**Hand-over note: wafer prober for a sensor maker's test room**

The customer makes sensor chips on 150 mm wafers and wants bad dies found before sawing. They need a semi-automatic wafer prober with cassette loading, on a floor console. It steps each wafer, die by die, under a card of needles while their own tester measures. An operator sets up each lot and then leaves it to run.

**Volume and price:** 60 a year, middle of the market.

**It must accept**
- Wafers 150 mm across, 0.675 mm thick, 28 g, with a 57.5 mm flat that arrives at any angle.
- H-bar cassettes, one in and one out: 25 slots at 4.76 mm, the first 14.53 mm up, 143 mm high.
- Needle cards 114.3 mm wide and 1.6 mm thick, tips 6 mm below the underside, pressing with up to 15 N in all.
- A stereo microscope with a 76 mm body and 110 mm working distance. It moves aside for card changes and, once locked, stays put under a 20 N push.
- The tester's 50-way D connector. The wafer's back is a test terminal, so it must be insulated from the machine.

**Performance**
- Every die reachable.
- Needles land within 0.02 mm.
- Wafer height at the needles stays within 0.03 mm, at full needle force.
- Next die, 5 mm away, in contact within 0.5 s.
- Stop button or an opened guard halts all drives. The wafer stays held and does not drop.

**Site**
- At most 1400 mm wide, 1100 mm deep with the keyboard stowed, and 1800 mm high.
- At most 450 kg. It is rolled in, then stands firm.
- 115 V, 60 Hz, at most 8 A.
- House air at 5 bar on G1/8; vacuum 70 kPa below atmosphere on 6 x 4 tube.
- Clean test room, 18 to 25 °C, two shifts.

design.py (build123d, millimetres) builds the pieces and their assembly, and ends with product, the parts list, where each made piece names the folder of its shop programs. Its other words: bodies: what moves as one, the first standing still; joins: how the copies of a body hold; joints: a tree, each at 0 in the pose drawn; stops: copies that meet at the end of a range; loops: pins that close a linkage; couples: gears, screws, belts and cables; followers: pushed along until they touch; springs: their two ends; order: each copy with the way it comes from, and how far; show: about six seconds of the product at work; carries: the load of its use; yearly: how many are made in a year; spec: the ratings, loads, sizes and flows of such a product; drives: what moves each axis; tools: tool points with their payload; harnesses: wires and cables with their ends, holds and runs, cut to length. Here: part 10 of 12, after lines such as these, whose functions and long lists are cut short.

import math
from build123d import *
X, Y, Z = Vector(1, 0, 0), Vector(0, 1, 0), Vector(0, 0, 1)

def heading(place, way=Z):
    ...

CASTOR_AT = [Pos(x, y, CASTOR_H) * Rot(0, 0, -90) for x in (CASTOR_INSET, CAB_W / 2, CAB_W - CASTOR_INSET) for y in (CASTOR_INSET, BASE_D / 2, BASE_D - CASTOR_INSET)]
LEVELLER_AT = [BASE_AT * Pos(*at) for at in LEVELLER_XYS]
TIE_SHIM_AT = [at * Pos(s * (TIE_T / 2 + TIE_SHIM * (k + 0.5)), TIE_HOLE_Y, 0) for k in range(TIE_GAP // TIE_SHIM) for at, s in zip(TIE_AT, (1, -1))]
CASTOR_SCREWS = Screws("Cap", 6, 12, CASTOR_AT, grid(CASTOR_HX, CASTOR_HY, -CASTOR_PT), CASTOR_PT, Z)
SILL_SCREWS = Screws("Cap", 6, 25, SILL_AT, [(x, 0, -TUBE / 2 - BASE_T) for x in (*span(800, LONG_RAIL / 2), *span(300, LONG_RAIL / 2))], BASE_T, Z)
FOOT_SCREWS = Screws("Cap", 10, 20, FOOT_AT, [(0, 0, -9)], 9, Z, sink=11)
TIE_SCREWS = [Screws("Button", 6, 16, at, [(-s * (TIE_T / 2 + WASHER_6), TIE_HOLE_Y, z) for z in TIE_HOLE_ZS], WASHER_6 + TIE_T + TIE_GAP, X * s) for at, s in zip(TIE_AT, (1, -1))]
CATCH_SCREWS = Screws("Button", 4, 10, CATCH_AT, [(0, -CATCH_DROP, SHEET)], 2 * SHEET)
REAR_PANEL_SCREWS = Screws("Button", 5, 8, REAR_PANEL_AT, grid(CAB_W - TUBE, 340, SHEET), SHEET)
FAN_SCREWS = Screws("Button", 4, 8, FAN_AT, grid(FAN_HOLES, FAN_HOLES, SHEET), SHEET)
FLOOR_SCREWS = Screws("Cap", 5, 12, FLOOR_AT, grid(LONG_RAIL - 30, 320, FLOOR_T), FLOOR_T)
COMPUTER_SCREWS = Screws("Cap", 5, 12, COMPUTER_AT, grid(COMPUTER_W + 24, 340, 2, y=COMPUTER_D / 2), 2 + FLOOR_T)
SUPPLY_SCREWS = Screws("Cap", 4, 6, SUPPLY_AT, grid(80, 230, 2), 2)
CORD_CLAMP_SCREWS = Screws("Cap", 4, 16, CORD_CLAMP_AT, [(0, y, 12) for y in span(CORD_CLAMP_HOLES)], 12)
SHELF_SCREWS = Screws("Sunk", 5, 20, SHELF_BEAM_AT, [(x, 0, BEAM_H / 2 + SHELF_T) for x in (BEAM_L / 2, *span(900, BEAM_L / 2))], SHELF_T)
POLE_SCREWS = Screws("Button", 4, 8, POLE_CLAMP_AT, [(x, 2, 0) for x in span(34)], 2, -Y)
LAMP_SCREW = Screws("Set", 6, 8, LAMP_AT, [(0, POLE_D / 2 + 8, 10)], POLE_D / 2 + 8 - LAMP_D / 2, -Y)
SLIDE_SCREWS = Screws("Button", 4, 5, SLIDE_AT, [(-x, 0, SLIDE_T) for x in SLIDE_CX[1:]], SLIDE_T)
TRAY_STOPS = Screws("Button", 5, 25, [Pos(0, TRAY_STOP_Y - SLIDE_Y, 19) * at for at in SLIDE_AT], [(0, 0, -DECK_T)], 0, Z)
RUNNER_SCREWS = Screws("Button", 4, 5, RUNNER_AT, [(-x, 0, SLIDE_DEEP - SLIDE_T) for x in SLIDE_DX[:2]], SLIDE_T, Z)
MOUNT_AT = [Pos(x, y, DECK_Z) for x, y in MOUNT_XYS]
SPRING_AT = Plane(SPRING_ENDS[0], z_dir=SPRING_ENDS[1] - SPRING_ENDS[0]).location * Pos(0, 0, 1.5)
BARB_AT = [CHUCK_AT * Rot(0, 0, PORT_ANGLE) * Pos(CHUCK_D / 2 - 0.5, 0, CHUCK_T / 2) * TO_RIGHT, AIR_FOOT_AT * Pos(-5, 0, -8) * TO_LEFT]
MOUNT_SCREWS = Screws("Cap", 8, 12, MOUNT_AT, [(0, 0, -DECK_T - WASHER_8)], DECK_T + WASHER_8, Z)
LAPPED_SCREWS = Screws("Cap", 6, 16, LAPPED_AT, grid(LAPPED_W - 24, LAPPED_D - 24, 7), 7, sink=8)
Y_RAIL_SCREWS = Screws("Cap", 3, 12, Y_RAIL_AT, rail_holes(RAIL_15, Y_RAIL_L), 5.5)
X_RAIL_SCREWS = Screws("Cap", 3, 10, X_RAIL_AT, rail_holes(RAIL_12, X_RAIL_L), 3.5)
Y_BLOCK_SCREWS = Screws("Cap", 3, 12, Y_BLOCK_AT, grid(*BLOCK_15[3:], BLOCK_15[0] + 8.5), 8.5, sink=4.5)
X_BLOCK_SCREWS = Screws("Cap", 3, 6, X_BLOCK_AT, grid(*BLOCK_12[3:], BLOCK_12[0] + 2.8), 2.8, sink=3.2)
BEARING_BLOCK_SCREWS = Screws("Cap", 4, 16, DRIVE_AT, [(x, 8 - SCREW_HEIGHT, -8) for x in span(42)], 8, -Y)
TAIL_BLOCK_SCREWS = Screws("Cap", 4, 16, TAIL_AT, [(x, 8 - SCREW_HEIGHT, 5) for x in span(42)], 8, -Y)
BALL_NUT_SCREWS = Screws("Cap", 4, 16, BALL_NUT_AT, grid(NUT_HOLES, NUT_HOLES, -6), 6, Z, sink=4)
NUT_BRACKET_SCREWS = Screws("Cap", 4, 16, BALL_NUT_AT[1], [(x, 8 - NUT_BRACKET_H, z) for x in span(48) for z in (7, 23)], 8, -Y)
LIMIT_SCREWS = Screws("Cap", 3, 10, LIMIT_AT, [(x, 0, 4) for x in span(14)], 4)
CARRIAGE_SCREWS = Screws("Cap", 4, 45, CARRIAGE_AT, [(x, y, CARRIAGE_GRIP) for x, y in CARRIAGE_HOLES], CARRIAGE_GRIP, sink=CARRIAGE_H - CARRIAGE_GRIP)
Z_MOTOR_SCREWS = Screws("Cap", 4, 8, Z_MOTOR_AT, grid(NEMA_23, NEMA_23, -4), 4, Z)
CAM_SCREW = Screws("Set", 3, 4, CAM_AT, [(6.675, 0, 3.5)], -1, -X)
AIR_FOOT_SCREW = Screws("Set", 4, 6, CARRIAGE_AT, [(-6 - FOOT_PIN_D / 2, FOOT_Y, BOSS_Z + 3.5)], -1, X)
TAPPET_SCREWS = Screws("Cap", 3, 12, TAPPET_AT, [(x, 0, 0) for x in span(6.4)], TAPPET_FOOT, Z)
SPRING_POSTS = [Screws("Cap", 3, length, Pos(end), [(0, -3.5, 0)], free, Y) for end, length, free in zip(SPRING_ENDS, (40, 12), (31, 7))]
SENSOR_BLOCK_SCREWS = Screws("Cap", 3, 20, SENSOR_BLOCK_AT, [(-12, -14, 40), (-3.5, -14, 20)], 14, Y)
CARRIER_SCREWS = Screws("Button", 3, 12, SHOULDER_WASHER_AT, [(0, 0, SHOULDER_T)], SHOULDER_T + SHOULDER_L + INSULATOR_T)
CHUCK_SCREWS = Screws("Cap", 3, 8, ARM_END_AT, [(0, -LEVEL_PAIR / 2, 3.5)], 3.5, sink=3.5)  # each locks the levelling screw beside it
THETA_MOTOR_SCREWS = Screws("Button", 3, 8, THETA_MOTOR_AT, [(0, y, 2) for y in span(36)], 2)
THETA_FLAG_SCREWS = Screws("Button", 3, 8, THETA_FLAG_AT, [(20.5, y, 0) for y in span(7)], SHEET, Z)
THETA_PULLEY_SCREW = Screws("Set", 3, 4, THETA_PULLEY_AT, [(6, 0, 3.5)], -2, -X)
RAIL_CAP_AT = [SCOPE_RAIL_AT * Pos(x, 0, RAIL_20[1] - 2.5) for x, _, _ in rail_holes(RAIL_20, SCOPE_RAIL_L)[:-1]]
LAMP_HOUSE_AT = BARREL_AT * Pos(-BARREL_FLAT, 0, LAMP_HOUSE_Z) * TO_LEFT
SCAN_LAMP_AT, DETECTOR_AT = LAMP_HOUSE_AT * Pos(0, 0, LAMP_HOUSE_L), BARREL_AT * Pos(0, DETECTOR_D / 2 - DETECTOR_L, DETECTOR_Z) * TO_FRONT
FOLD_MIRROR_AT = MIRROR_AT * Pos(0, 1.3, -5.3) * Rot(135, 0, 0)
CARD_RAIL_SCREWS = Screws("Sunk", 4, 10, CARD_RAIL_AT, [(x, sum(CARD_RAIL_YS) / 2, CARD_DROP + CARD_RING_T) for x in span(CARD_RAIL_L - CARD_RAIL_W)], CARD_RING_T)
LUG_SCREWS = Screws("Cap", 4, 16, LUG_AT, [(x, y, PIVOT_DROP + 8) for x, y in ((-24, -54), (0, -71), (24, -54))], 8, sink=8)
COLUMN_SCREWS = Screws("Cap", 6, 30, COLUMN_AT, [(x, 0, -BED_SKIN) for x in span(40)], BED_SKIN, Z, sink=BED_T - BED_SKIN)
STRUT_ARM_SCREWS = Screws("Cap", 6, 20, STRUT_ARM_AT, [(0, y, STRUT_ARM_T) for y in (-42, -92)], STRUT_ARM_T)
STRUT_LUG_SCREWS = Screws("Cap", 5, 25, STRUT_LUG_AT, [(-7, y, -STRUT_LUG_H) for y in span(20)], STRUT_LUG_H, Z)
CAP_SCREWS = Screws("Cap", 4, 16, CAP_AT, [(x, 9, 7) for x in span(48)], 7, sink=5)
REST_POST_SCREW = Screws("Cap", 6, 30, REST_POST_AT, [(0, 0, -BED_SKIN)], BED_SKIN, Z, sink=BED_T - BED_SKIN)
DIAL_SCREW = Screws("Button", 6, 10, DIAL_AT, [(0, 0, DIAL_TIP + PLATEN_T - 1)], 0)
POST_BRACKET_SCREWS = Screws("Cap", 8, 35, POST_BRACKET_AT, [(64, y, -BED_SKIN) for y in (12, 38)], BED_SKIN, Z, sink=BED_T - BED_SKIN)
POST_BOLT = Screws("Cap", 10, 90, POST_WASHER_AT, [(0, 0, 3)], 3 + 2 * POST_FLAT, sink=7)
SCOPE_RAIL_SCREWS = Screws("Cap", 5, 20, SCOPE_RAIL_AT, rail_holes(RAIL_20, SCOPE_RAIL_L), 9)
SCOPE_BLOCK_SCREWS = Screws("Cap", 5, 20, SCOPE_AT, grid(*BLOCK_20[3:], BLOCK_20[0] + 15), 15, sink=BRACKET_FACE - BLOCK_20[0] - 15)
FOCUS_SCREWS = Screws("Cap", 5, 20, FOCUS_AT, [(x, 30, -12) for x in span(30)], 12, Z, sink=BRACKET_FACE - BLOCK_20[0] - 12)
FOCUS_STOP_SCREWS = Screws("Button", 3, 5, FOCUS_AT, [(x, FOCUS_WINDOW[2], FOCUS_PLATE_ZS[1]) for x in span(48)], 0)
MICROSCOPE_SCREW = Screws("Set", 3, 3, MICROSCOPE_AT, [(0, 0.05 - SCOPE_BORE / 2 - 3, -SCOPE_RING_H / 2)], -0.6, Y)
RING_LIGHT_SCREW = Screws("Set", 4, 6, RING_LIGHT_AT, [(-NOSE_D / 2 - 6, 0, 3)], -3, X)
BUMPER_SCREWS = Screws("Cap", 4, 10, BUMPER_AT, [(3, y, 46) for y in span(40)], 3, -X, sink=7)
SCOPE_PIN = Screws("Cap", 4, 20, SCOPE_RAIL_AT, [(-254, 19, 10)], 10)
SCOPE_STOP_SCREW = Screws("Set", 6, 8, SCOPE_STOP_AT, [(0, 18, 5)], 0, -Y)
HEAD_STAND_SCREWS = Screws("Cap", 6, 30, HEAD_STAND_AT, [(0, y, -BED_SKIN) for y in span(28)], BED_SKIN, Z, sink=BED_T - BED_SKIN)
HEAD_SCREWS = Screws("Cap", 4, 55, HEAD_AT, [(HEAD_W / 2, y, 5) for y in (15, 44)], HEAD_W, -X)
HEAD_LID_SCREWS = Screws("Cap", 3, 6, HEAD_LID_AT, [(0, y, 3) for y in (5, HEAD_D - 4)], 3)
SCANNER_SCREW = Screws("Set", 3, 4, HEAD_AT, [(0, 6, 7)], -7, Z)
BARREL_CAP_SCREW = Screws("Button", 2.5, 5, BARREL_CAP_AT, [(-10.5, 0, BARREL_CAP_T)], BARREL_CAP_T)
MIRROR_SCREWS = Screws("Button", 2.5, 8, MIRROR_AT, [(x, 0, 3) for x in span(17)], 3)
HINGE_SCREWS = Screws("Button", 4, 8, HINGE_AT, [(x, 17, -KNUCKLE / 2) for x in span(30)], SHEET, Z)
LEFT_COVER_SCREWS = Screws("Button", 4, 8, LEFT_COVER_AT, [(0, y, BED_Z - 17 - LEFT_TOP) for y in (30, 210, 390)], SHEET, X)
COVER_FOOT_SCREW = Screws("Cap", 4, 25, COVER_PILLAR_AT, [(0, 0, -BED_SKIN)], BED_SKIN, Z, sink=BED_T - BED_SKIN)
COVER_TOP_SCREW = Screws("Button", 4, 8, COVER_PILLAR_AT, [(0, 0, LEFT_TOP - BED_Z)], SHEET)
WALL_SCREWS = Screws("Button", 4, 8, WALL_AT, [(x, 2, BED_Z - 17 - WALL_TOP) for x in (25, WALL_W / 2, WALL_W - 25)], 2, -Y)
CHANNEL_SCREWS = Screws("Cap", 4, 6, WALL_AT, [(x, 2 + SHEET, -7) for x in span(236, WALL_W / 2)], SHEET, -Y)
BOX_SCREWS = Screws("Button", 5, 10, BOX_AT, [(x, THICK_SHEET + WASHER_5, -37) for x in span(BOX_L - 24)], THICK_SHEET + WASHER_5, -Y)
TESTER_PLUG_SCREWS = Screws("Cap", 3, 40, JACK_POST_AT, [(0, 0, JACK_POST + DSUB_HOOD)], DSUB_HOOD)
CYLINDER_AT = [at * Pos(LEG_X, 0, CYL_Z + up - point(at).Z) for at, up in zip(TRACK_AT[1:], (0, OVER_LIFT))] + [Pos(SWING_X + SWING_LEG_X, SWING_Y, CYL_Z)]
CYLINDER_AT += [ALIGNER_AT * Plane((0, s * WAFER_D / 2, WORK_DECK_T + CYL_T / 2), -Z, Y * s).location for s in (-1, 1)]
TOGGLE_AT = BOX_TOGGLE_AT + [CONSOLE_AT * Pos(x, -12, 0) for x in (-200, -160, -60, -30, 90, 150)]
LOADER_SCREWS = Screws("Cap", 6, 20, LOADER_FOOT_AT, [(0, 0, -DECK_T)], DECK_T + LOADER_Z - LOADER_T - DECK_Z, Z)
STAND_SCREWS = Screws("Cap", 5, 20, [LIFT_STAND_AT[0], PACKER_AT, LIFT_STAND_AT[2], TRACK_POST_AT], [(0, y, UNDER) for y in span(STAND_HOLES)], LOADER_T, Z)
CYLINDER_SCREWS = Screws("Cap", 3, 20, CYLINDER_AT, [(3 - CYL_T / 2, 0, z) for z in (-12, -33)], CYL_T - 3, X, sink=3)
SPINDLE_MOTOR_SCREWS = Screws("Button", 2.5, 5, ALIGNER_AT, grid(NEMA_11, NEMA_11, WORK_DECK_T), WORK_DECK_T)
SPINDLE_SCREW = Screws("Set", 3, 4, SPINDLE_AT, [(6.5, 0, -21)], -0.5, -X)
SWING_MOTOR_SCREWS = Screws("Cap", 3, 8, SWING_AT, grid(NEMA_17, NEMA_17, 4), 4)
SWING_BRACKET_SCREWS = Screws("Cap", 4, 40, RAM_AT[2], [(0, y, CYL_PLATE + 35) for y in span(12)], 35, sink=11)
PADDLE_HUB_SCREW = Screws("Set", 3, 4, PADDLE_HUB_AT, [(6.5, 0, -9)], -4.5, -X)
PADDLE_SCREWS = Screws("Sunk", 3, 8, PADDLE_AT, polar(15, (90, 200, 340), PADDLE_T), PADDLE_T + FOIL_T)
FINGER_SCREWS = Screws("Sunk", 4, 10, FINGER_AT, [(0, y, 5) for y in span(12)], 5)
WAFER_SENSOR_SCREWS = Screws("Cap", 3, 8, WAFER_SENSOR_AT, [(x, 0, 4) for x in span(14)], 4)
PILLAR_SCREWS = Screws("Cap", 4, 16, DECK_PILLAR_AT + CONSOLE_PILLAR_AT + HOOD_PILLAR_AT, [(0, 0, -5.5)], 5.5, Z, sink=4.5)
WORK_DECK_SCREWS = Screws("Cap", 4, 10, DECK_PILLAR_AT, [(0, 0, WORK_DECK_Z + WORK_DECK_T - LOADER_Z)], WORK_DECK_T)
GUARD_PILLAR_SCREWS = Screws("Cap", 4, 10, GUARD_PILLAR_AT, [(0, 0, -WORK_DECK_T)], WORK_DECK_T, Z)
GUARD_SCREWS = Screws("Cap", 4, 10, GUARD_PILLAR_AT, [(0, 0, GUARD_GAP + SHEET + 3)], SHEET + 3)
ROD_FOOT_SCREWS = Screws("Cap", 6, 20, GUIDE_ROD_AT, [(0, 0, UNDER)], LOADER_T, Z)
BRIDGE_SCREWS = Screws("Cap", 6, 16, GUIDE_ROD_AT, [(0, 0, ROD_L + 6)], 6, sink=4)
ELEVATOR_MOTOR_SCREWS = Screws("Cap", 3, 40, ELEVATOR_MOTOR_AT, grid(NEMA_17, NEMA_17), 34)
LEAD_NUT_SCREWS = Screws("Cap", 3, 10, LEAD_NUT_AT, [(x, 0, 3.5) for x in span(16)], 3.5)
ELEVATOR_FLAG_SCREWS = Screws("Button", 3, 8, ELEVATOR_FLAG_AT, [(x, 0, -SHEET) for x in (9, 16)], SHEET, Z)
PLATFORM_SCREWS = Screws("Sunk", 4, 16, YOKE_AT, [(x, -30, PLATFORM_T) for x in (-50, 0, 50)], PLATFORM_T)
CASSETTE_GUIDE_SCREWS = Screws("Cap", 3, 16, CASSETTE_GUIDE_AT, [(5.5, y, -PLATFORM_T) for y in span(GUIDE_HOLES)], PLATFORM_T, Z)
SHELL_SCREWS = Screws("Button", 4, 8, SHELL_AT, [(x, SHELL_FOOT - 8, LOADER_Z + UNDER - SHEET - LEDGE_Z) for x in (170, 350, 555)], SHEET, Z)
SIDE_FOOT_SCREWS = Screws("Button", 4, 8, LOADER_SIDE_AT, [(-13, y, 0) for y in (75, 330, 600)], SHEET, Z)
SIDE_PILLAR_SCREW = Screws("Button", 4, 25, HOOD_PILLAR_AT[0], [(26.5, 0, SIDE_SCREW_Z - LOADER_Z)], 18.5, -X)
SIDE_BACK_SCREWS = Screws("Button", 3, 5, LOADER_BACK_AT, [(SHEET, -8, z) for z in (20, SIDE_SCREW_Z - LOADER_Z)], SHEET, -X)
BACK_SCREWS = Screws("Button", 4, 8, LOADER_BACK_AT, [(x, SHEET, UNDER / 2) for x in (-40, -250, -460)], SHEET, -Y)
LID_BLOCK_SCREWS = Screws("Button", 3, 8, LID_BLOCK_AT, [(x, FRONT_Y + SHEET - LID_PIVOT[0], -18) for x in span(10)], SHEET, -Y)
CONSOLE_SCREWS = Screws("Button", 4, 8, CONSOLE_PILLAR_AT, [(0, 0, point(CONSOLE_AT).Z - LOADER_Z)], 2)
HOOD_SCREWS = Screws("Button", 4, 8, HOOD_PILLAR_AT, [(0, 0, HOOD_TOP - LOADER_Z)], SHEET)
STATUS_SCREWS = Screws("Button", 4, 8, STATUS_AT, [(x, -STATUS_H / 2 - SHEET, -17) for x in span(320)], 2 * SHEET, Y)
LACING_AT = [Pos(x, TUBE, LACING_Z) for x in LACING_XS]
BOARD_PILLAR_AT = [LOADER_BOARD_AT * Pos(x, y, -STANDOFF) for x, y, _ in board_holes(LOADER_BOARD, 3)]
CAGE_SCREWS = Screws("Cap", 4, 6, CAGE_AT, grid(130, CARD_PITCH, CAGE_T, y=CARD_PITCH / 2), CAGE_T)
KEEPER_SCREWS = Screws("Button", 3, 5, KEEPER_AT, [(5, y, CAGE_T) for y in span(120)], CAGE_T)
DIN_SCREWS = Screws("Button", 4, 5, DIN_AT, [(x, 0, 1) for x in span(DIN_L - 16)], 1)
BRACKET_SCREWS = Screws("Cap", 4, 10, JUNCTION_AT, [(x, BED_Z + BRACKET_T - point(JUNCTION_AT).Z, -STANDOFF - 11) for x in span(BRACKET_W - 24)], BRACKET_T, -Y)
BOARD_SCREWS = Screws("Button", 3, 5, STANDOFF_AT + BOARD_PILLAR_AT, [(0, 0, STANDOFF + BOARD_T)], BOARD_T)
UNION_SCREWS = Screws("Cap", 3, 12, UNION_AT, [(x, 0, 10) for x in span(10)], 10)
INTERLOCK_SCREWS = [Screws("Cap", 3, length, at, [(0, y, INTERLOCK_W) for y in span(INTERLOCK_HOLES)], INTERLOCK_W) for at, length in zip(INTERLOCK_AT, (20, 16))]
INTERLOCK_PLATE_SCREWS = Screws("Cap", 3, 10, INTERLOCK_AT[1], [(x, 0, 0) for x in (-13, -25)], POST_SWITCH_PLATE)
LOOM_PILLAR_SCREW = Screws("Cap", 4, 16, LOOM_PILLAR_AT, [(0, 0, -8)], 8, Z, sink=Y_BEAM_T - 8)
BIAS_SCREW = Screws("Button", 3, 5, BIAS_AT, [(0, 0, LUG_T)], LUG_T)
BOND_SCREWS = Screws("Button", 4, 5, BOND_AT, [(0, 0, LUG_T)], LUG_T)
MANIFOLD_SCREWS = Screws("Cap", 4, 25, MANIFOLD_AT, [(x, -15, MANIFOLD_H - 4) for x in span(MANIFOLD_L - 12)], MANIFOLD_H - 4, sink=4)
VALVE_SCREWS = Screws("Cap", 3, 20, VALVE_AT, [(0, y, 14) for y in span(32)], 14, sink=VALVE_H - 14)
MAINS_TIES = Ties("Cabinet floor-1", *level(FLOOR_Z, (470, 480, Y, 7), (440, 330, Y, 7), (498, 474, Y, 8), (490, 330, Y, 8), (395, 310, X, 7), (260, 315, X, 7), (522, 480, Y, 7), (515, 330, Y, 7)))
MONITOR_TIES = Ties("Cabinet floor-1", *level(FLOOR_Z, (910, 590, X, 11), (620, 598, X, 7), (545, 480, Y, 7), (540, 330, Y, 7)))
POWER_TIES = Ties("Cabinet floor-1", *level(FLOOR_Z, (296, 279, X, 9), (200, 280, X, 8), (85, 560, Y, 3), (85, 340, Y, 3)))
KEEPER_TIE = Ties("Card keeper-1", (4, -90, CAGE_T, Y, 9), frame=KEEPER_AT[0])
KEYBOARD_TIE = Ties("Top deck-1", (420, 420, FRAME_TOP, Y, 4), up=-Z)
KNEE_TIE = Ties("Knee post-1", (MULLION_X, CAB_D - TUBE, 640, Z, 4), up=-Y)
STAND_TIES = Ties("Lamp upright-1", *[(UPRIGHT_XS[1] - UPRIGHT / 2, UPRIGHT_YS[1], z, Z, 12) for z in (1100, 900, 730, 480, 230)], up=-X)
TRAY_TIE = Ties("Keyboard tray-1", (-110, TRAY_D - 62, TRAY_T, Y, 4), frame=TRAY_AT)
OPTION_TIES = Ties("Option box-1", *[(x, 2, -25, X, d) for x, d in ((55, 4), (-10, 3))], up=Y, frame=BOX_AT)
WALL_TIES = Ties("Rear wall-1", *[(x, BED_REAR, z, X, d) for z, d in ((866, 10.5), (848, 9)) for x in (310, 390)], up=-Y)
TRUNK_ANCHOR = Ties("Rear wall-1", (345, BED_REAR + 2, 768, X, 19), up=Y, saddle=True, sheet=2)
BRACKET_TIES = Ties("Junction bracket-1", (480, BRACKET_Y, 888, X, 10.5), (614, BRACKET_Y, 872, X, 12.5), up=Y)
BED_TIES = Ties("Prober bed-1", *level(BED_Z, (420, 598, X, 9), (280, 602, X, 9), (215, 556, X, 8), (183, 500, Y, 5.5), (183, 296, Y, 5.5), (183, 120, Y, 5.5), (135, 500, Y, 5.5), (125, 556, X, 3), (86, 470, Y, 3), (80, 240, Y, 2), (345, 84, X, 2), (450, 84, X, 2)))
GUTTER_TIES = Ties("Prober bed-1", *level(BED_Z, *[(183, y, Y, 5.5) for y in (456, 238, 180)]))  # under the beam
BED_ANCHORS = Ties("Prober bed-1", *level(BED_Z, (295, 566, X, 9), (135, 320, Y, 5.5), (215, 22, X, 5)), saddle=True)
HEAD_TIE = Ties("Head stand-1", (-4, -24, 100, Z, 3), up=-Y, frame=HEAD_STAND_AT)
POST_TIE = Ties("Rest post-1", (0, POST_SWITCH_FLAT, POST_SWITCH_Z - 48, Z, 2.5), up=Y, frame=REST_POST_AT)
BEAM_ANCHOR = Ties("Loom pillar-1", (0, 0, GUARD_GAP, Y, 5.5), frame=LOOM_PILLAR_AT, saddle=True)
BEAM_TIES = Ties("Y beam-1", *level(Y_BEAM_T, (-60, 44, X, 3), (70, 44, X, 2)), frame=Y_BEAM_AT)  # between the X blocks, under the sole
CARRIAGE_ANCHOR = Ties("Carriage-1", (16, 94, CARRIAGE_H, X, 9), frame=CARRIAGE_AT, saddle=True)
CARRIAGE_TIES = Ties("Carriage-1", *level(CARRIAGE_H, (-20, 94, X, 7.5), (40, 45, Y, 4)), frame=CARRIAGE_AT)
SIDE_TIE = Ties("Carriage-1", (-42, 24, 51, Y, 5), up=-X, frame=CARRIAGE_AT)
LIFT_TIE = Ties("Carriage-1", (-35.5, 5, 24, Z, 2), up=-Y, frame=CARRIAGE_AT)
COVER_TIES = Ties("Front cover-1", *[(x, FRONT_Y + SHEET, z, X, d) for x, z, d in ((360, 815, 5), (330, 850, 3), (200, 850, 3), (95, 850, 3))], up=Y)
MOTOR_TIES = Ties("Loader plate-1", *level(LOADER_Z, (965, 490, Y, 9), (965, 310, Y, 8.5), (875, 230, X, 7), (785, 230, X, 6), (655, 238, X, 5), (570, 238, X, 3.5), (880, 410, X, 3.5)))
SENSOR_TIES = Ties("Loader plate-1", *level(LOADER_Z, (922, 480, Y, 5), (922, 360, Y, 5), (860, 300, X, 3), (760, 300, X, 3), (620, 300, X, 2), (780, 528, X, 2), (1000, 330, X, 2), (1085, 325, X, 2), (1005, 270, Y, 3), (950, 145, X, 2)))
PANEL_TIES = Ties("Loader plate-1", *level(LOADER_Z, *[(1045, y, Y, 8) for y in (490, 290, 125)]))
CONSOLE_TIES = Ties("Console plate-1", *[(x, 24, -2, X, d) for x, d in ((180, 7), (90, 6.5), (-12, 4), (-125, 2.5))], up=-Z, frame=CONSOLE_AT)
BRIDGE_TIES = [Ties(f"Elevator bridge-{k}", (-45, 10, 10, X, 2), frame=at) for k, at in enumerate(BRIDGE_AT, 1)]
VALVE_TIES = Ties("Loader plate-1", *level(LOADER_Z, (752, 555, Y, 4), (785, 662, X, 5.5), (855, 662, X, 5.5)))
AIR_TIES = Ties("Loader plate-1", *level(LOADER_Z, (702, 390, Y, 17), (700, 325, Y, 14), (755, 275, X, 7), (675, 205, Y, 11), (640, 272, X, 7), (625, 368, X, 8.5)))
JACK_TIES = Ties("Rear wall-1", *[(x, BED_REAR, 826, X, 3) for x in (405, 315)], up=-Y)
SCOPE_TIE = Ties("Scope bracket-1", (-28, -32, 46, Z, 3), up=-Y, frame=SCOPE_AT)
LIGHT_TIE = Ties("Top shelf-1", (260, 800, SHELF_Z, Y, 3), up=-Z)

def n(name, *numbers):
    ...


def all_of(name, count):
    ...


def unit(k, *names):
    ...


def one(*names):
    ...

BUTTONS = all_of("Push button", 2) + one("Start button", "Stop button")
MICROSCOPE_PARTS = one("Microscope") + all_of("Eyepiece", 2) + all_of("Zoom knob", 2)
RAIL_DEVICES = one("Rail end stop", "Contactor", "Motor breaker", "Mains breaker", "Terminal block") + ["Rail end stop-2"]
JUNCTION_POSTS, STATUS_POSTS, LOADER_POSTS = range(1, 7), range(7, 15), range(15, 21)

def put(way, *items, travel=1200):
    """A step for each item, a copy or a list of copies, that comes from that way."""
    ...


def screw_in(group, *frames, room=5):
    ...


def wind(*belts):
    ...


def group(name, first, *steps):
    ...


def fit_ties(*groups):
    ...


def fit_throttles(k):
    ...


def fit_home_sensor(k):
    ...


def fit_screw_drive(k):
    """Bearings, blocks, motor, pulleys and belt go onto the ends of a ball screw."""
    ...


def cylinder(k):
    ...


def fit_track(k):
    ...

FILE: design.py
def fit_elevator(k):
    pair = (2 * k - 1, 2 * k)
    return (put(Z, n("Elevator motor", k) + n("Lead screw", k), n("Guide rod", *pair)) + screw_in(ELEVATOR_MOTOR_SCREWS, k) + screw_in(ROD_FOOT_SCREWS, *pair) + put(Z, n("Stop sleeve", *pair))
            + group(f"yoke {k}", f"Elevator yoke-{k}", put(Z, n("Ball bush", *pair), f"Cassette platform-{k}", n("Cassette guide", *pair)), screw_in(PLATFORM_SCREWS, k), screw_in(CASSETTE_GUIDE_SCREWS, *pair),
                    put(-Z, f"Elevator flag-{k}"), screw_in(ELEVATOR_FLAG_SCREWS, k))
            + put(Z, f"@yoke {k}", f"Lead nut-{k}") + screw_in(LEAD_NUT_SCREWS, k) + put(Z, f"Elevator bridge-{k}") + screw_in(BRIDGE_SCREWS, *pair) + fit_home_sensor(4 + k) + fit_ties(BRIDGE_TIES[k - 1]))


def fit_switches(toggles, rotaries):
    """Switches come from behind their panel, nuts and knobs from the front."""
    return (put(-Z, *[unit(k, "Toggle switch", "Toggle lever") for k in toggles], n("Rotary switch", *rotaries))
            + put(Z, n("Switch nut", *toggles, *[len(TOGGLE_AT) + k for k in rotaries]), *[unit(k, "Switch knob", "Knob inlay") for k in rotaries]))


CONSOLE_ORDER = (
    [{"put": ["Base plate-1"]}] + put(-Z, *[unit(k + 1, "Castor plate", "Castor fork", "Castor wheel") for k in range(len(CASTOR_AT))]) + screw_in(CASTOR_SCREWS)
    + [step for k in range(1, len(LEVELLER_AT) + 1) for step in group(f"foot {k}", f"Levelling foot-{k}", put(Z, f"Levelling nut-{k}", travel=40)) + put(-Z, f"@foot {k}", travel=100)]
    + group("floor", "Cabinet floor-1", put(-Z, n("Earth stud", 1, 3)), put(Z, n("Earth washer", 1, 3), n("Earth nut", 1, 3), "Cord clamp-1"), screw_in(CORD_CLAMP_SCREWS)) + put(Z, "@floor") + screw_in(FLOOR_SCREWS) + put(Z, one("Computer", "Motor supply", "Logic supply")) + screw_in(COMPUTER_SCREWS) + screw_in(SUPPLY_SCREWS)
    + group("card cage", "Card cage-1", put(X, n("Card guide", 1, 3, 5, 7), travel=20), put(-X, n("Card guide", 2, 4, 6, 8), travel=20)) + put(Z, "Mounting rail-1") + screw_in(DIN_SCREWS) + put(Z, "@card cage") + screw_in(CAGE_SCREWS) + screw_in(BOND_SCREWS, 3, 4, 5, 6)
    + put(Z, ["Control board-1"] + all_of("Driver board", 3), all_of("Card keeper", 2), *RAIL_DEVICES) + screw_in(KEEPER_SCREWS) + fit_ties(MAINS_TIES, MONITOR_TIES, POWER_TIES, KEEPER_TIE)
    + group("cabinet", "Sill-1", put(Z, all_of("Front post", 2), n("Side rail", 1, 2), all_of("Rear post", 2), "Sill-2", all_of("Mullion", 2), n("Long rail", 1, 2), all_of("Lacing rod", len(LACING_AT)), "Knee post-1", "Knee shelf-1", n("Long rail", 3, 4), n("Side rail", 3, 4), "Cross rail-1"),
            put(-Y, "Mains duct-1", "Duct nut-1", "Switch plate-1", all_of("Panel tab", 8), all_of("Catch tab", 4)),
            put(X, n("Panel tab", 9, 10, 11, 12), n("Catch tab", 5, 6)), put(-X, n("Panel tab", 13, 14, 15, 16), n("Catch tab", 7, 8)), put(Z, "Top deck-1"),
            *[group(f"hanger {k}", f"Tray hanger-{k}", screw_in(TRAY_STOPS, k)) + [{"put": [f"@hanger {k}"], "path": [[0, 0, -90], [0, -400, 0]]}] for k in (1, 2)],
            put(-Y, all_of("Panel magnet", 8)), put(X, n("Panel magnet", 9, 10, 11, 12)), put(-X, n("Panel magnet", 13, 14, 15, 16)))
    + put(Z, "@cabinet") + screw_in(SILL_SCREWS)
    + put(X, "Cable gland-1", travel=150) + put(Z, "Cable gland-2", travel=100) + put(-Z, "Gland nut-1", travel=150) + put(-Y, one("Mains switch", "Mains rocker")) + screw_in(BOND_SCREWS, 7)
    + put(Z, one("Knee grommet", "Deck grommet", "Keyboard grommet"), travel=50) + [{"put": list(KEYBOARD_TIE), "path": [[0, 0, -170], [0, -700, 0]]}] + fit_ties(KNEE_TIE)
)
CARRIAGE_ORDER = group(
    "carriage", "Carriage-1", put(Z, "Theta stop pin-1"), fit_home_sensor(1),
    group("theta hub", "Theta hub-1", put(Z, all_of("Lift pin", 3)), put(-Z, "Theta flag-1"), screw_in(THETA_FLAG_SCREWS)),
    put(Z, "@theta hub", "Stem sleeve-1", "Chuck stem-1"), put(-Z, "Ball cage-1", "Tappet-1"), screw_in(TAPPET_SCREWS),
    group("lift motor", one("Lift motor", "Lift motor shaft"), put(Y, "Brake wave washer-1", "Brake ring-1", "Lift cam-1", one("Roller inner ring", "Roller outer ring")), screw_in(CAM_SCREW)),
    [{"put": ["@lift motor"], "path": [[0, -8, 0], [2, 0, 0], [0, -200, 0]]}], screw_in(Z_MOTOR_SCREWS),
    put(-Y, "Sensor block-1"), screw_in(SENSOR_BLOCK_SCREWS), put(-X, "Lift sensor-1", "Sensor nut-1"), *[screw_in(post) for post in SPRING_POSTS], put(Y.cross(heading(SPRING_AT)), "Chuck spring-1"),
    group("air foot", "Air foot-1", put(-Z, "Air jet-1")), put(-Z, "@air foot"), screw_in(AIR_FOOT_SCREW), put(-X, "Hose barb-2"),
    put(Z, "Idler spacer-1", "Theta idler-1", "Idler pin-1", one("Theta motor", "Theta motor shaft")), screw_in(THETA_MOTOR_SCREWS),
    put(Z, "Theta pulley-1"), screw_in(THETA_PULLEY_SCREW), wind("Theta belt-1"), fit_ties(CARRIAGE_TIES, SIDE_TIE, LIFT_TIE, CARRIAGE_ANCHOR),
    put(-X, one("X ball screw", "X ball nut")), screw_in(BALL_NUT_SCREWS, 1), fit_screw_drive(1),
)
PLATEN_ORDER = group("platen", "Platen-1", put(-Z, all_of("Platen lug", 2)), screw_in(LUG_SCREWS), put(-Z, "Strut lug-1"), screw_in(STRUT_LUG_SCREWS),
                     put(Z, "Locating pin-1", "Height dial-1"), screw_in(DIAL_SCREW), put(-X, "Dial clip-1", travel=30), put(-Z, "Interlock magnet-2"))
CARD_HOLDER_ORDER = (group("card holder", "Card ring-1", put(-Z, all_of("Card rail", 2)), screw_in(CARD_RAIL_SCREWS), put(Z, n("Thumb screw", 5, 6, 7, 8)))
                     + put(Z, "@card holder", all_of("Ring clip", 4), all_of("Thumb screw", 4), travel=60))
SCOPE_ORDER = group(
    "scope arm", "Scope post-1", put(X, "Scope arm-1"), put(-Y, "Scope rail-1"), screw_in(SCOPE_RAIL_SCREWS), put(-Y, all_of("Rail cap", len(RAIL_CAP_AT))), put(X, "Scope block-1", "Scope stop-1"),
    screw_in(SCOPE_STOP_SCREW), screw_in(SCOPE_PIN), put(-Y, "Scope bracket-1", "Lock bar-1"), screw_in(SCOPE_BLOCK_SCREWS), put(X, "Scope bumper-1", travel=100), screw_in(BUMPER_SCREWS),
    put(-Y, one("Focus body", "Focus slide", "Focus rack", "Focus knobs")), screw_in(FOCUS_SCREWS), screw_in(FOCUS_STOP_SCREWS), fit_ties(SCOPE_TIE), put(-Y, "Lock screw-1", "Lock knob-1"), put(-X, "Lock clip-1", travel=12),
)
REAR_WALL_ORDER = group(
    "rear wall", "Option box-1", fit_ties(OPTION_TIES), fit_switches((1, 2), (1, 2)), group("wall", "Rear wall-1", put(-Y, all_of("Clinch nut", 2))), put(-Y, "@wall"),
    put(Y, all_of("Washer M5", 2), travel=20), screw_in(BOX_SCREWS), put(Y, "Tester socket-1", all_of("Jack post", 2)),
    put(Y, one("Tester plug", "Air inlet", "Vacuum inlet", "Edge sensor jack", "Chuck jack", "Inker jack", "Light jack")), screw_in(TESTER_PLUG_SCREWS),
    put(-Y, one("Air inlet nut", "Vacuum inlet nut", "Edge jack nut", "Chuck jack nut", "Inker jack nut", "Light jack nut"), all_of("Inlet elbow", 2)), fit_ties(WALL_TIES, JACK_TIES),
)
JUNCTION_ORDER = group(
    "junction", "Junction bracket-1", put(Y, n("Clinch standoff", *JUNCTION_POSTS), "Tube union-1"), screw_in(UNION_SCREWS), screw_in(BOND_SCREWS, 1), fit_ties(BRACKET_TIES),
    put(-Y, "Junction board-1"), screw_in(BOARD_SCREWS, *JUNCTION_POSTS),
)
FRONT_COVER_ORDER = group(
    "front cover", "Front cover-1", put(Y, n("Cheek", 1, 2), *[n("Hinge leaf", k) + n("Hinge foot", k) for k in (1, 2)]), put(-Y, "Name plate-1"),
    put(Z, one("Rotation plate", "Start plate"), *[list(pair) for pair in zip(BUTTONS, all_of("Rotation button cap", 2) + one("Start button cap", "Stop button cap"))], one("Panel lamp", "Readout")),
    put(-X, "Interlock magnet-1", travel=20), fit_ties(COVER_TIES),
)
PROBER_ORDER = group(
    "prober", "Prober bed-1", put(-Z, all_of("Bed jack", len(MOUNT_AT))), put(Z, n("Datum pin", 1, 2), ["Lapped plate-1"] + all_of("Y rail", 2) + n("Limit sensor", 3, 4)), screw_in(LAPPED_SCREWS), screw_in(Y_RAIL_SCREWS), screw_in(LIMIT_SCREWS, 3, 4),
    put(Y, n("Y block", 1, 3), n("Y block", 2, 4)), fit_ties(BED_TIES, GUTTER_TIES, BED_ANCHORS),
    group("beam", "Y beam-1", put(-Z, n("Datum pin", 5, 6)), put(Z, n("Datum pin", 3, 4), "Loom pillar-1"), screw_in(LOOM_PILLAR_SCREW), fit_ties(BEAM_TIES)), put(Z, "@beam"), screw_in(Y_BLOCK_SCREWS),
    group("y drive", one("Y ball screw", "Y ball nut"), put(-Y, "Nut bracket-1"), screw_in(BALL_NUT_SCREWS, 2), fit_screw_drive(2)),
    put(Z, "@y drive"), screw_in(BEARING_BLOCK_SCREWS, 2), screw_in(TAIL_BLOCK_SCREWS, 2), screw_in(NUT_BRACKET_SCREWS), fit_ties(BEAM_ANCHOR),
    put(Z, all_of("X rail", 2) + n("Limit sensor", 1, 2)), screw_in(X_RAIL_SCREWS), screw_in(LIMIT_SCREWS, 1, 2), put(X, n("X block", 1, 3), n("X block", 2, 4)), put(Z, "Carriage sole-1"), screw_in(X_BLOCK_SCREWS),
    CARRIAGE_ORDER, put(Z, "@carriage"), screw_in(CARRIAGE_SCREWS), screw_in(BEARING_BLOCK_SCREWS, 1), screw_in(TAIL_BLOCK_SCREWS, 1),
    put(Z, "Chuck insulator-1", "Chuck carrier-1", all_of("Shoulder washer", 3)), screw_in(CARRIER_SCREWS),
    group("chuck", "Chuck-1", put(-Z, "Chuck key-1"), screw_in(BIAS_SCREW)), put(Z, "@chuck", all_of("Levelling screw", 3)), screw_in(CHUCK_SCREWS), put(heading(BARB_AT[0]), "Hose barb-1"),
    put(Z, one("Head stand", "Rest post", "Post bracket") + all_of("Platen column", 2)), screw_in(HEAD_STAND_SCREWS), screw_in(REST_POST_SCREW), screw_in(POST_BRACKET_SCREWS), screw_in(COLUMN_SCREWS), put(-Y, "Long buffer-1", travel=20),
    put(Z, "Strut arm-1"), screw_in(STRUT_ARM_SCREWS), put(Z, "Interlock plate-1"), screw_in(INTERLOCK_PLATE_SCREWS), put(Z, "Interlock switch-2"), screw_in(INTERLOCK_SCREWS[1]), fit_ties(POST_TIE),

    group("scanner", "Scanner barrel-1", put(Y, "Scanner lens-1"), put(-Y, "Beam splitter-1", "Scanner cap-1"), screw_in(BARREL_CAP_SCREW),
          put(heading(LAMP_HOUSE_AT), "Lamp house-1", "Scanner lamp-1"), put(heading(DETECTOR_AT), "Scanner detector-1")),
    group("optical head", "Optical head-1", put(-Y, "@scanner"), screw_in(SCANNER_SCREW, room=20), group("mirror", "Mirror block-1", put(heading(FOLD_MIRROR_AT), "Fold mirror-1")),
          put(Z, "Rhomboid prism-1", "Head lid-1", "@mirror"), screw_in(HEAD_LID_SCREWS), screw_in(MIRROR_SCREWS)), put(Z, "@optical head"), screw_in(HEAD_SCREWS),
    REAR_WALL_ORDER, put(Y, "@rear wall"), screw_in(WALL_SCREWS), JUNCTION_ORDER, put(Z, "@junction", "Interlock switch-1"), screw_in(BRACKET_SCREWS), screw_in(INTERLOCK_SCREWS[0]), fit_ties(TRUNK_ANCHOR, HEAD_TIE),
    FRONT_COVER_ORDER, put(-Y, "@front cover"), screw_in(HINGE_SCREWS), put(Z, "Cable channel-1"), screw_in(CHANNEL_SCREWS),
    PLATEN_ORDER, put(Z, "@platen"), put(-X, "Platen pivot-1"), put(X, "Platen pivot-2"), put(Z, all_of("Column cap", 2)), screw_in(CAP_SCREWS),
    put(X, one("Strut tube", "Strut rod"), all_of("Strut pin", 2)),
    put(Z, "Cover pillar-1"), screw_in(COVER_FOOT_SCREW),
    put(-X, "Left cover-1"), screw_in(LEFT_COVER_SCREWS), screw_in(COVER_TOP_SCREW),
    put(-Y, "Post dowel-1"), SCOPE_ORDER, put(-Y, "@scope arm", "Post washer-1"), screw_in(POST_BOLT),
    put(Z, MICROSCOPE_PARTS), screw_in(MICROSCOPE_SCREW), [{"put": ["Ring light-1"], "path": [[0, 0, -25], [0, -400, 0]]}], screw_in(RING_LIGHT_SCREW),
)
WORK_DECK_ORDER = group(
    "work deck", "Work deck-1", put(-Z, one("Spindle motor", "Spindle motor shaft", "Spindle swivel")), screw_in(SPINDLE_MOTOR_SCREWS), put(Z, "Aligner spindle-1"), screw_in(SPINDLE_SCREW),
    put(Z, cylinder(4), cylinder(5)), screw_in(CYLINDER_SCREWS, 4, 5), fit_throttles(4), fit_throttles(5), fit_home_sensor(2), put(-Y, "Centring finger-1"), put(Y, "Centring finger-2"), screw_in(FINGER_SCREWS),
    put(Z, n("Reflex sensor", 1, 2) + all_of("Guard pillar", 3)), screw_in(WAFER_SENSOR_SCREWS), screw_in(GUARD_PILLAR_SCREWS),
)
HOOD_ORDER = group(
    "hood", "Hood-1", put(-Z, "Bay liner-1"),
    group("status panel", "Status case-1", put(-Y, "Status face-1"), put(Y, "Status filter-1"),
          group("status back", "Status back-1", put(Y, n("Clinch standoff", *STATUS_POSTS)), put(-Y, "Status board-1"), screw_in(BOARD_SCREWS, *STATUS_POSTS)),
          put(Y, "@status back"), put(Z, "Status knob-1")), put(Z, "@status panel"), screw_in(STATUS_SCREWS),
)
LOADER_ORDER = group(
    "loader", "Loader plate-1", put(Z, "Stand packer-1"),
    *[group(f"lift {k}", f"Lift stand-{k}", put(-heading(CYLINDER_AT[k - 1], X), cylinder(k)), screw_in(CYLINDER_SCREWS, k), fit_throttles(k)) + put(Z, f"@lift {k}") for k in (1, 2, 3)],
    put(Z, ["Track post-1"] + all_of("Deck pillar", 5) + all_of("Console pillar", 4) + all_of("Hood pillar", 4)), screw_in(STAND_SCREWS), screw_in(PILLAR_SCREWS),
    fit_ties(MOTOR_TIES, SENSOR_TIES, PANEL_TIES, VALVE_TIES, AIR_TIES), fit_home_sensor(3), fit_home_sensor(4), screw_in(BOND_SCREWS, 2),
    put(Z, all_of("Board pillar", len(BOARD_PILLAR_AT)), "Loader board-1"), screw_in(BOARD_SCREWS, *LOADER_POSTS),
    group("manifold", "Manifold-1", put(-Y, one("Gallery plug", "Silencer")), put(Y, unit(2, "Gallery plug", "Silencer")), put(X, "Gallery plug-3"),
          put(Z, "Regulator-1", "Vacuum filter-1", one("Push-in fitting", "Vacuum switch", "Air switch"), all_of("Air valve", 5) + all_of("Vacuum valve", 3)), screw_in(VALVE_SCREWS)),
    put(Z, "@manifold"), screw_in(MANIFOLD_SCREWS),
    WORK_DECK_ORDER, put(Z, "@work deck"), screw_in(WORK_DECK_SCREWS), fit_elevator(1), fit_elevator(2), fit_track(1), fit_track(2), fit_track(3),
    group("transfer arm", "Swing bracket-1", put(-Z, one("Swing motor", "Swing motor shaft", "Swing swivel")), screw_in(SWING_MOTOR_SCREWS), put(Z, "Paddle hub-1", "Hub seal-1"), screw_in(PADDLE_HUB_SCREW),
          group("paddle", "Paddle-1", put(-Z, "Paddle foil-1")), put(Z, "@paddle"), screw_in(PADDLE_SCREWS)),
    put(Z, "@transfer arm"), screw_in(SWING_BRACKET_SCREWS), put(Z, "Aligner plate-1", "Clear guard-1"), screw_in(GUARD_SCREWS),
    group("console", "Console plate-1", fit_switches(range(3, len(TOGGLE_AT) + 1), (3, 4)), put(Z, all_of("Pitch counter", 2) + all_of("Lid rest", 2)), fit_ties(CONSOLE_TIES)), put(Z, "@console"), screw_in(CONSOLE_SCREWS),
    group("loader shell", "Loader shell-1", put(Y, n("Cheek", 3, 4)), put(-Y, all_of("Lid block", 2)), screw_in(LID_BLOCK_SCREWS), group("lid", "Console lid-1", put(-Z, all_of("Lid lug", 2)), put(Z, "Lid window-1")),
          put(Z, n("Panel lamp", 2, 3, 4), "@lid"), put(-X, "Lid pivot-1"), put(X, "Lid pivot-2")),
    put(-Y, "@loader shell"), screw_in(SHELL_SCREWS), group("loader back", "Loader back-1", put(Y, "Tower socket-1"), put(-Y, "Socket nut-1")), put(Y, "@loader back"), screw_in(BACK_SCREWS),
    put(X, "Side spacer-1", "Loader side-1"), screw_in(SIDE_FOOT_SCREWS), screw_in(SIDE_PILLAR_SCREW), screw_in(SIDE_BACK_SCREWS),
)
STAND_ORDER = group(
    "shelf stand", "Shelf beam-1", put(Y, all_of("Shelf arm", 2), "Shelf beam-2"), put(-X, n("Upright", 1, 2), "Tie plate-1"), put(X, ["Upright-3", "Lamp upright-1"], "Tie plate-2"), put(-Z, all_of("Upright foot", 4), all_of("Cable loop", 3)),
)
ORDER = (
    CONSOLE_ORDER + PROBER_ORDER + put(Z, "@prober") + put(-Z, all_of("Washer M8", 4), travel=100) + screw_in(MOUNT_SCREWS, room=100)
    + put(Z, all_of("Loader spacer", 4)) + LOADER_ORDER + [{"put": ["@loader"], "path": [[0, 0, 1], [700, 0, 0]]}] + screw_in(LOADER_SCREWS, room=100)
    + group("tray", "Keyboard tray-1", put(-X, one("Tray slide", "Tray runner")), put(X, n("Tray slide", 2) + n("Tray runner", 2)), screw_in(RUNNER_SCREWS), fit_ties(TRAY_TIE)) + put(-Y, "@tray") + screw_in(SLIDE_SCREWS, room=100)
    + group("rear panel", "Rear panel-1", put(-Y, "Fan-1"), screw_in(FAN_SCREWS), put(Y, ["Mains inlet-1", "Earth stud-2"] + all_of("Panel grommet", 2)), put(-Y, "Earth washer-2", "Earth nut-2"))
    + put(Y, "Duct cap-1", "@rear panel") + screw_in(REAR_PANEL_SCREWS)
    + HOOD_ORDER + put(Z, "@hood") + screw_in(HOOD_SCREWS)
    + STAND_ORDER + put(Y, "@shelf stand") + screw_in(FOOT_SCREWS) + put(-Y, *[n("Tie shim", k, k + 1) for k in range(1, len(TIE_SHIM_AT), 2)], travel=40)
    + put(-X, n("Large washer M6", 1, 2)) + put(X, n("Large washer M6", 3, 4)) + screw_in(TIE_SCREWS[0]) + screw_in(TIE_SCREWS[1]) + put(Z, "Top shelf-1") + screw_in(SHELF_SCREWS) + fit_ties(LIGHT_TIE)
    + put(Y, "Lamp pole-1", all_of("Pole clamp", 2)) + screw_in(POLE_SCREWS) + put(-Z, "Pole bush-1", travel=30) + fit_ties(STAND_TIES)
    + put(Z, one("Monitor case", "Monitor screen"), one("Lamp base", "Lamp lens", "Lamp cap"), "Wafer-1") + screw_in(LAMP_SCREW, room=25) + put(Z, "Keyboard-1", travel=100) + CARD_HOLDER_ORDER
    + put(-Y, one("Left panel", "Right panel")) + put(X, "Side panel-1") + put(-X, "Side panel-2")
    + put(-Y, all_of("Panel catch", 4)) + put(X, n("Panel catch", 5, 6)) + put(-X, n("Panel catch", 7, 8)) + screw_in(CATCH_SCREWS)
)

# ================================================================ Circuits


def coils(k):
    return [f"M{k}_{end}" for end in ("A1", "A2", "B1", "B2")]


def sensors(*signals):
    return {signal: ["+5V", signal, "GND"] for signal in signals}


def contacts(*signals):
    return {signal: [signal, "GND"] for signal in signals}


def selectors(*signals):
    return {signal: ["GND"] + [f"{signal}{bit}" for bit in range(3)] for signal in signals}


def loads(supply, *signals):
    return {signal: [supply, signal] for signal in signals}


def motors(*numbers):
    return {f"M{k}": coils(k) for k in numbers}


BUS, LINK, STOP_LOOP = ["BUS_A", "BUS_B", "GND"], ["+24V", "GND", "BUS_A", "BUS_B"], ["ARMED", "STOP_IN"]
DECADES, STATUS_LINES = [f"DECADE{k}" for k in range(5)], ["+5V", "GND", "LED_DATA", "LED_CLOCK", "LED_LATCH", "LED_BLANK"]
TO_TESTER, FROM_TESTER = ["TEST_START", "TEST_WAFER", "TEST_LOT", "TEST_READY"], ["TEST_END", "TEST_BIN0", "TEST_BIN1", "TEST_BIN2"]
VALVES = ["ALIGNER_UP", "OUTPUT_UP", "TRANSFER_UP", "FRONT_FINGER", "REAR_FINGER", "PADDLE_VAC", "SPINDLE_VAC", "CHUCK_VAC"]
RETURNS = ["ALIGNER_DOWN", "OUTPUT_DOWN", "TRANSFER_DOWN", "FRONT_OPEN", "REAR_OPEN"]  # the second coils of the cylinders' valves
VALVE_FEED, GRIPS = ["ARMED", "GND"], ["PADDLE_HELD", "SPINDLE_HELD", "CHUCK_HELD"]
MODES, LOADER_LAMPS = ["AUTO_LOAD", "AUTO_ALIGN", "INKER", "EDGE_SENSE", "METRIC", "SINGLE_STEP"], ["LAMP_EMPTY", "LAMP_FULL", "LAMP_JAM"]
# Each board's sockets in the order J1, J2 and so on: the family, and the nets of each unit on it from pin 1 onward.
SOCKETS = {
    "Control board": {
        "supply": ("VH", {"supply": ["+24V_IN", "GND"]}), "coil": ("XH", {"coil": ["ARMED", "STOP_IN", "COIL", "ARMED"]}), "fan": ("PH", {"fan": ["+24V", "GND"]}), "bus": ("XH", {"bus": BUS}),
        "serial": ("PH", {"serial": ["RS_TX", "RS_RX", "GND"]}), "prober": ("Micro-Fit", {"link": LINK + STOP_LOOP}), "loader": ("Micro-Fit", {"link": LINK + VALVE_FEED}),
    },
    "Driver board": {"supply": ("VH", {"supply": ["VM_IN", "GND"]}), "bus": ("XH", {"bus": BUS}), "motors": ("Micro-Fit", motors(1, 2, 3, 4))},
    "Junction board": {
        "link": ("Micro-Fit", {"link": LINK + STOP_LOOP}), "motors": ("Micro-Fit", motors(1, 2, 3, 4)), "stage": ("Micro-Fit", motors(1, 2)),
        "carriage": ("Micro-Fit", {**motors(3, 4), **sensors("THETA_HOME", "Z_DOWN")}), "limits": ("PHD", sensors("X_MIN", "X_MAX", "Y_MIN", "Y_MAX")),
        "front": ("PHD", {**contacts("TURN_LEFT", "TURN_RIGHT"), "START": ["START", "GND", *STOP_LOOP], "STOP": ["STOP_OUT", "STOP_MID"], "INTERLOCK": ["STOP_MID", "STOP_LID"], "PLATEN": ["STOP_LID", "STOP_IN"],
                          **loads("+5V", "DONE"), "READOUT": ["+5V", "GND", "SDA", "SCL"], "SCAN": ["+24V", "SCAN", "GND"]}),
        "options": ("PHD", {**contacts("OPTION_A", "OPTION_B"), **selectors("DELAY", "OVERTRAVEL"), **contacts("EDGE"), **loads("+24V", "INK")}),
        "tester": ("IDC", {"tester": ["TEST_V", *TO_TESTER, "TEST_0V", *FROM_TESTER, *["TEST_0V"] * 6]}),
    },
    "Loader board": {
        "link": ("Micro-Fit", {"link": LINK + VALVE_FEED}), "track drivers": ("Micro-Fit", motors(1, 2, 3, 4)), "lift drivers": ("Micro-Fit", motors(5, 6, 7)), "tracks": ("PHD", motors(1, 2, 3, 4)), "lifts": ("PHD", motors(5, 6, 7)),
        "sensors": ("PHD", sensors("FLAT", "CROSSING", "SWING_HOME", "INPUT_HOME", "OUTPUT_HOME", "INPUT_CASSETTE", "OUTPUT_CASSETTE")),
        "switches": ("PHD", {**contacts(*MODES), **selectors("WAFER_SIZE", "FLAT_ANGLE"), **loads("+5V", *LOADER_LAMPS)}),
        "counters": ("PHD", {f"PITCH_{axis}": DECADES + [f"PITCH_{axis}{bit}" for bit in range(4)] for axis in "XY"}),
        "valves": ("PHD", {**{valve: ["ARMED", valve, back] for valve, back in zip(VALVES, RETURNS)},
                           **{valve: ["+24V", valve, grip, "GND"] for valve, grip in zip(VALVES[5:], GRIPS)}, **sensors("VACUUM_OK", "AIR_OK")}),
        "status": ("PH", {"status": STATUS_LINES}), "tower": ("XH", loads("+24V", "TOWER")),
    },
    "Status board": {"status": ("PH", {"status": STATUS_LINES})},
}


def nets_of(board, socket):
    return [net for nets in SOCKETS[board][socket][1].values() for net in nets]


# ================================================================ Harnesses and hoses

HARNESSES = []
MAINS_AMPS = 6.2
SIGNAL_WIRE, COIL_COLOURS, MAINS = "AWG26 flex", ("black", "green", "red", "blue"), ["PE", "N", "L"]
COLOURS = {"L": "brown", "N": "blue", "PE": "green-yellow", "GND": "black", "+5V": "orange", "+24V": "red", "VM": "red", "CHUCK": "violet", "STOP": "yellow", "BUS": "grey"}


def colour_of(net):
    stem, _, tail = net.partition("_")
    return COIL_COLOURS[coils(stem[1:]).index(net)] if net in coils(stem[1:]) else COLOURS.get(net if tail == "VAC" else stem, "white")


def mouth(at, out, row):
    return Plane(at, row, out).location
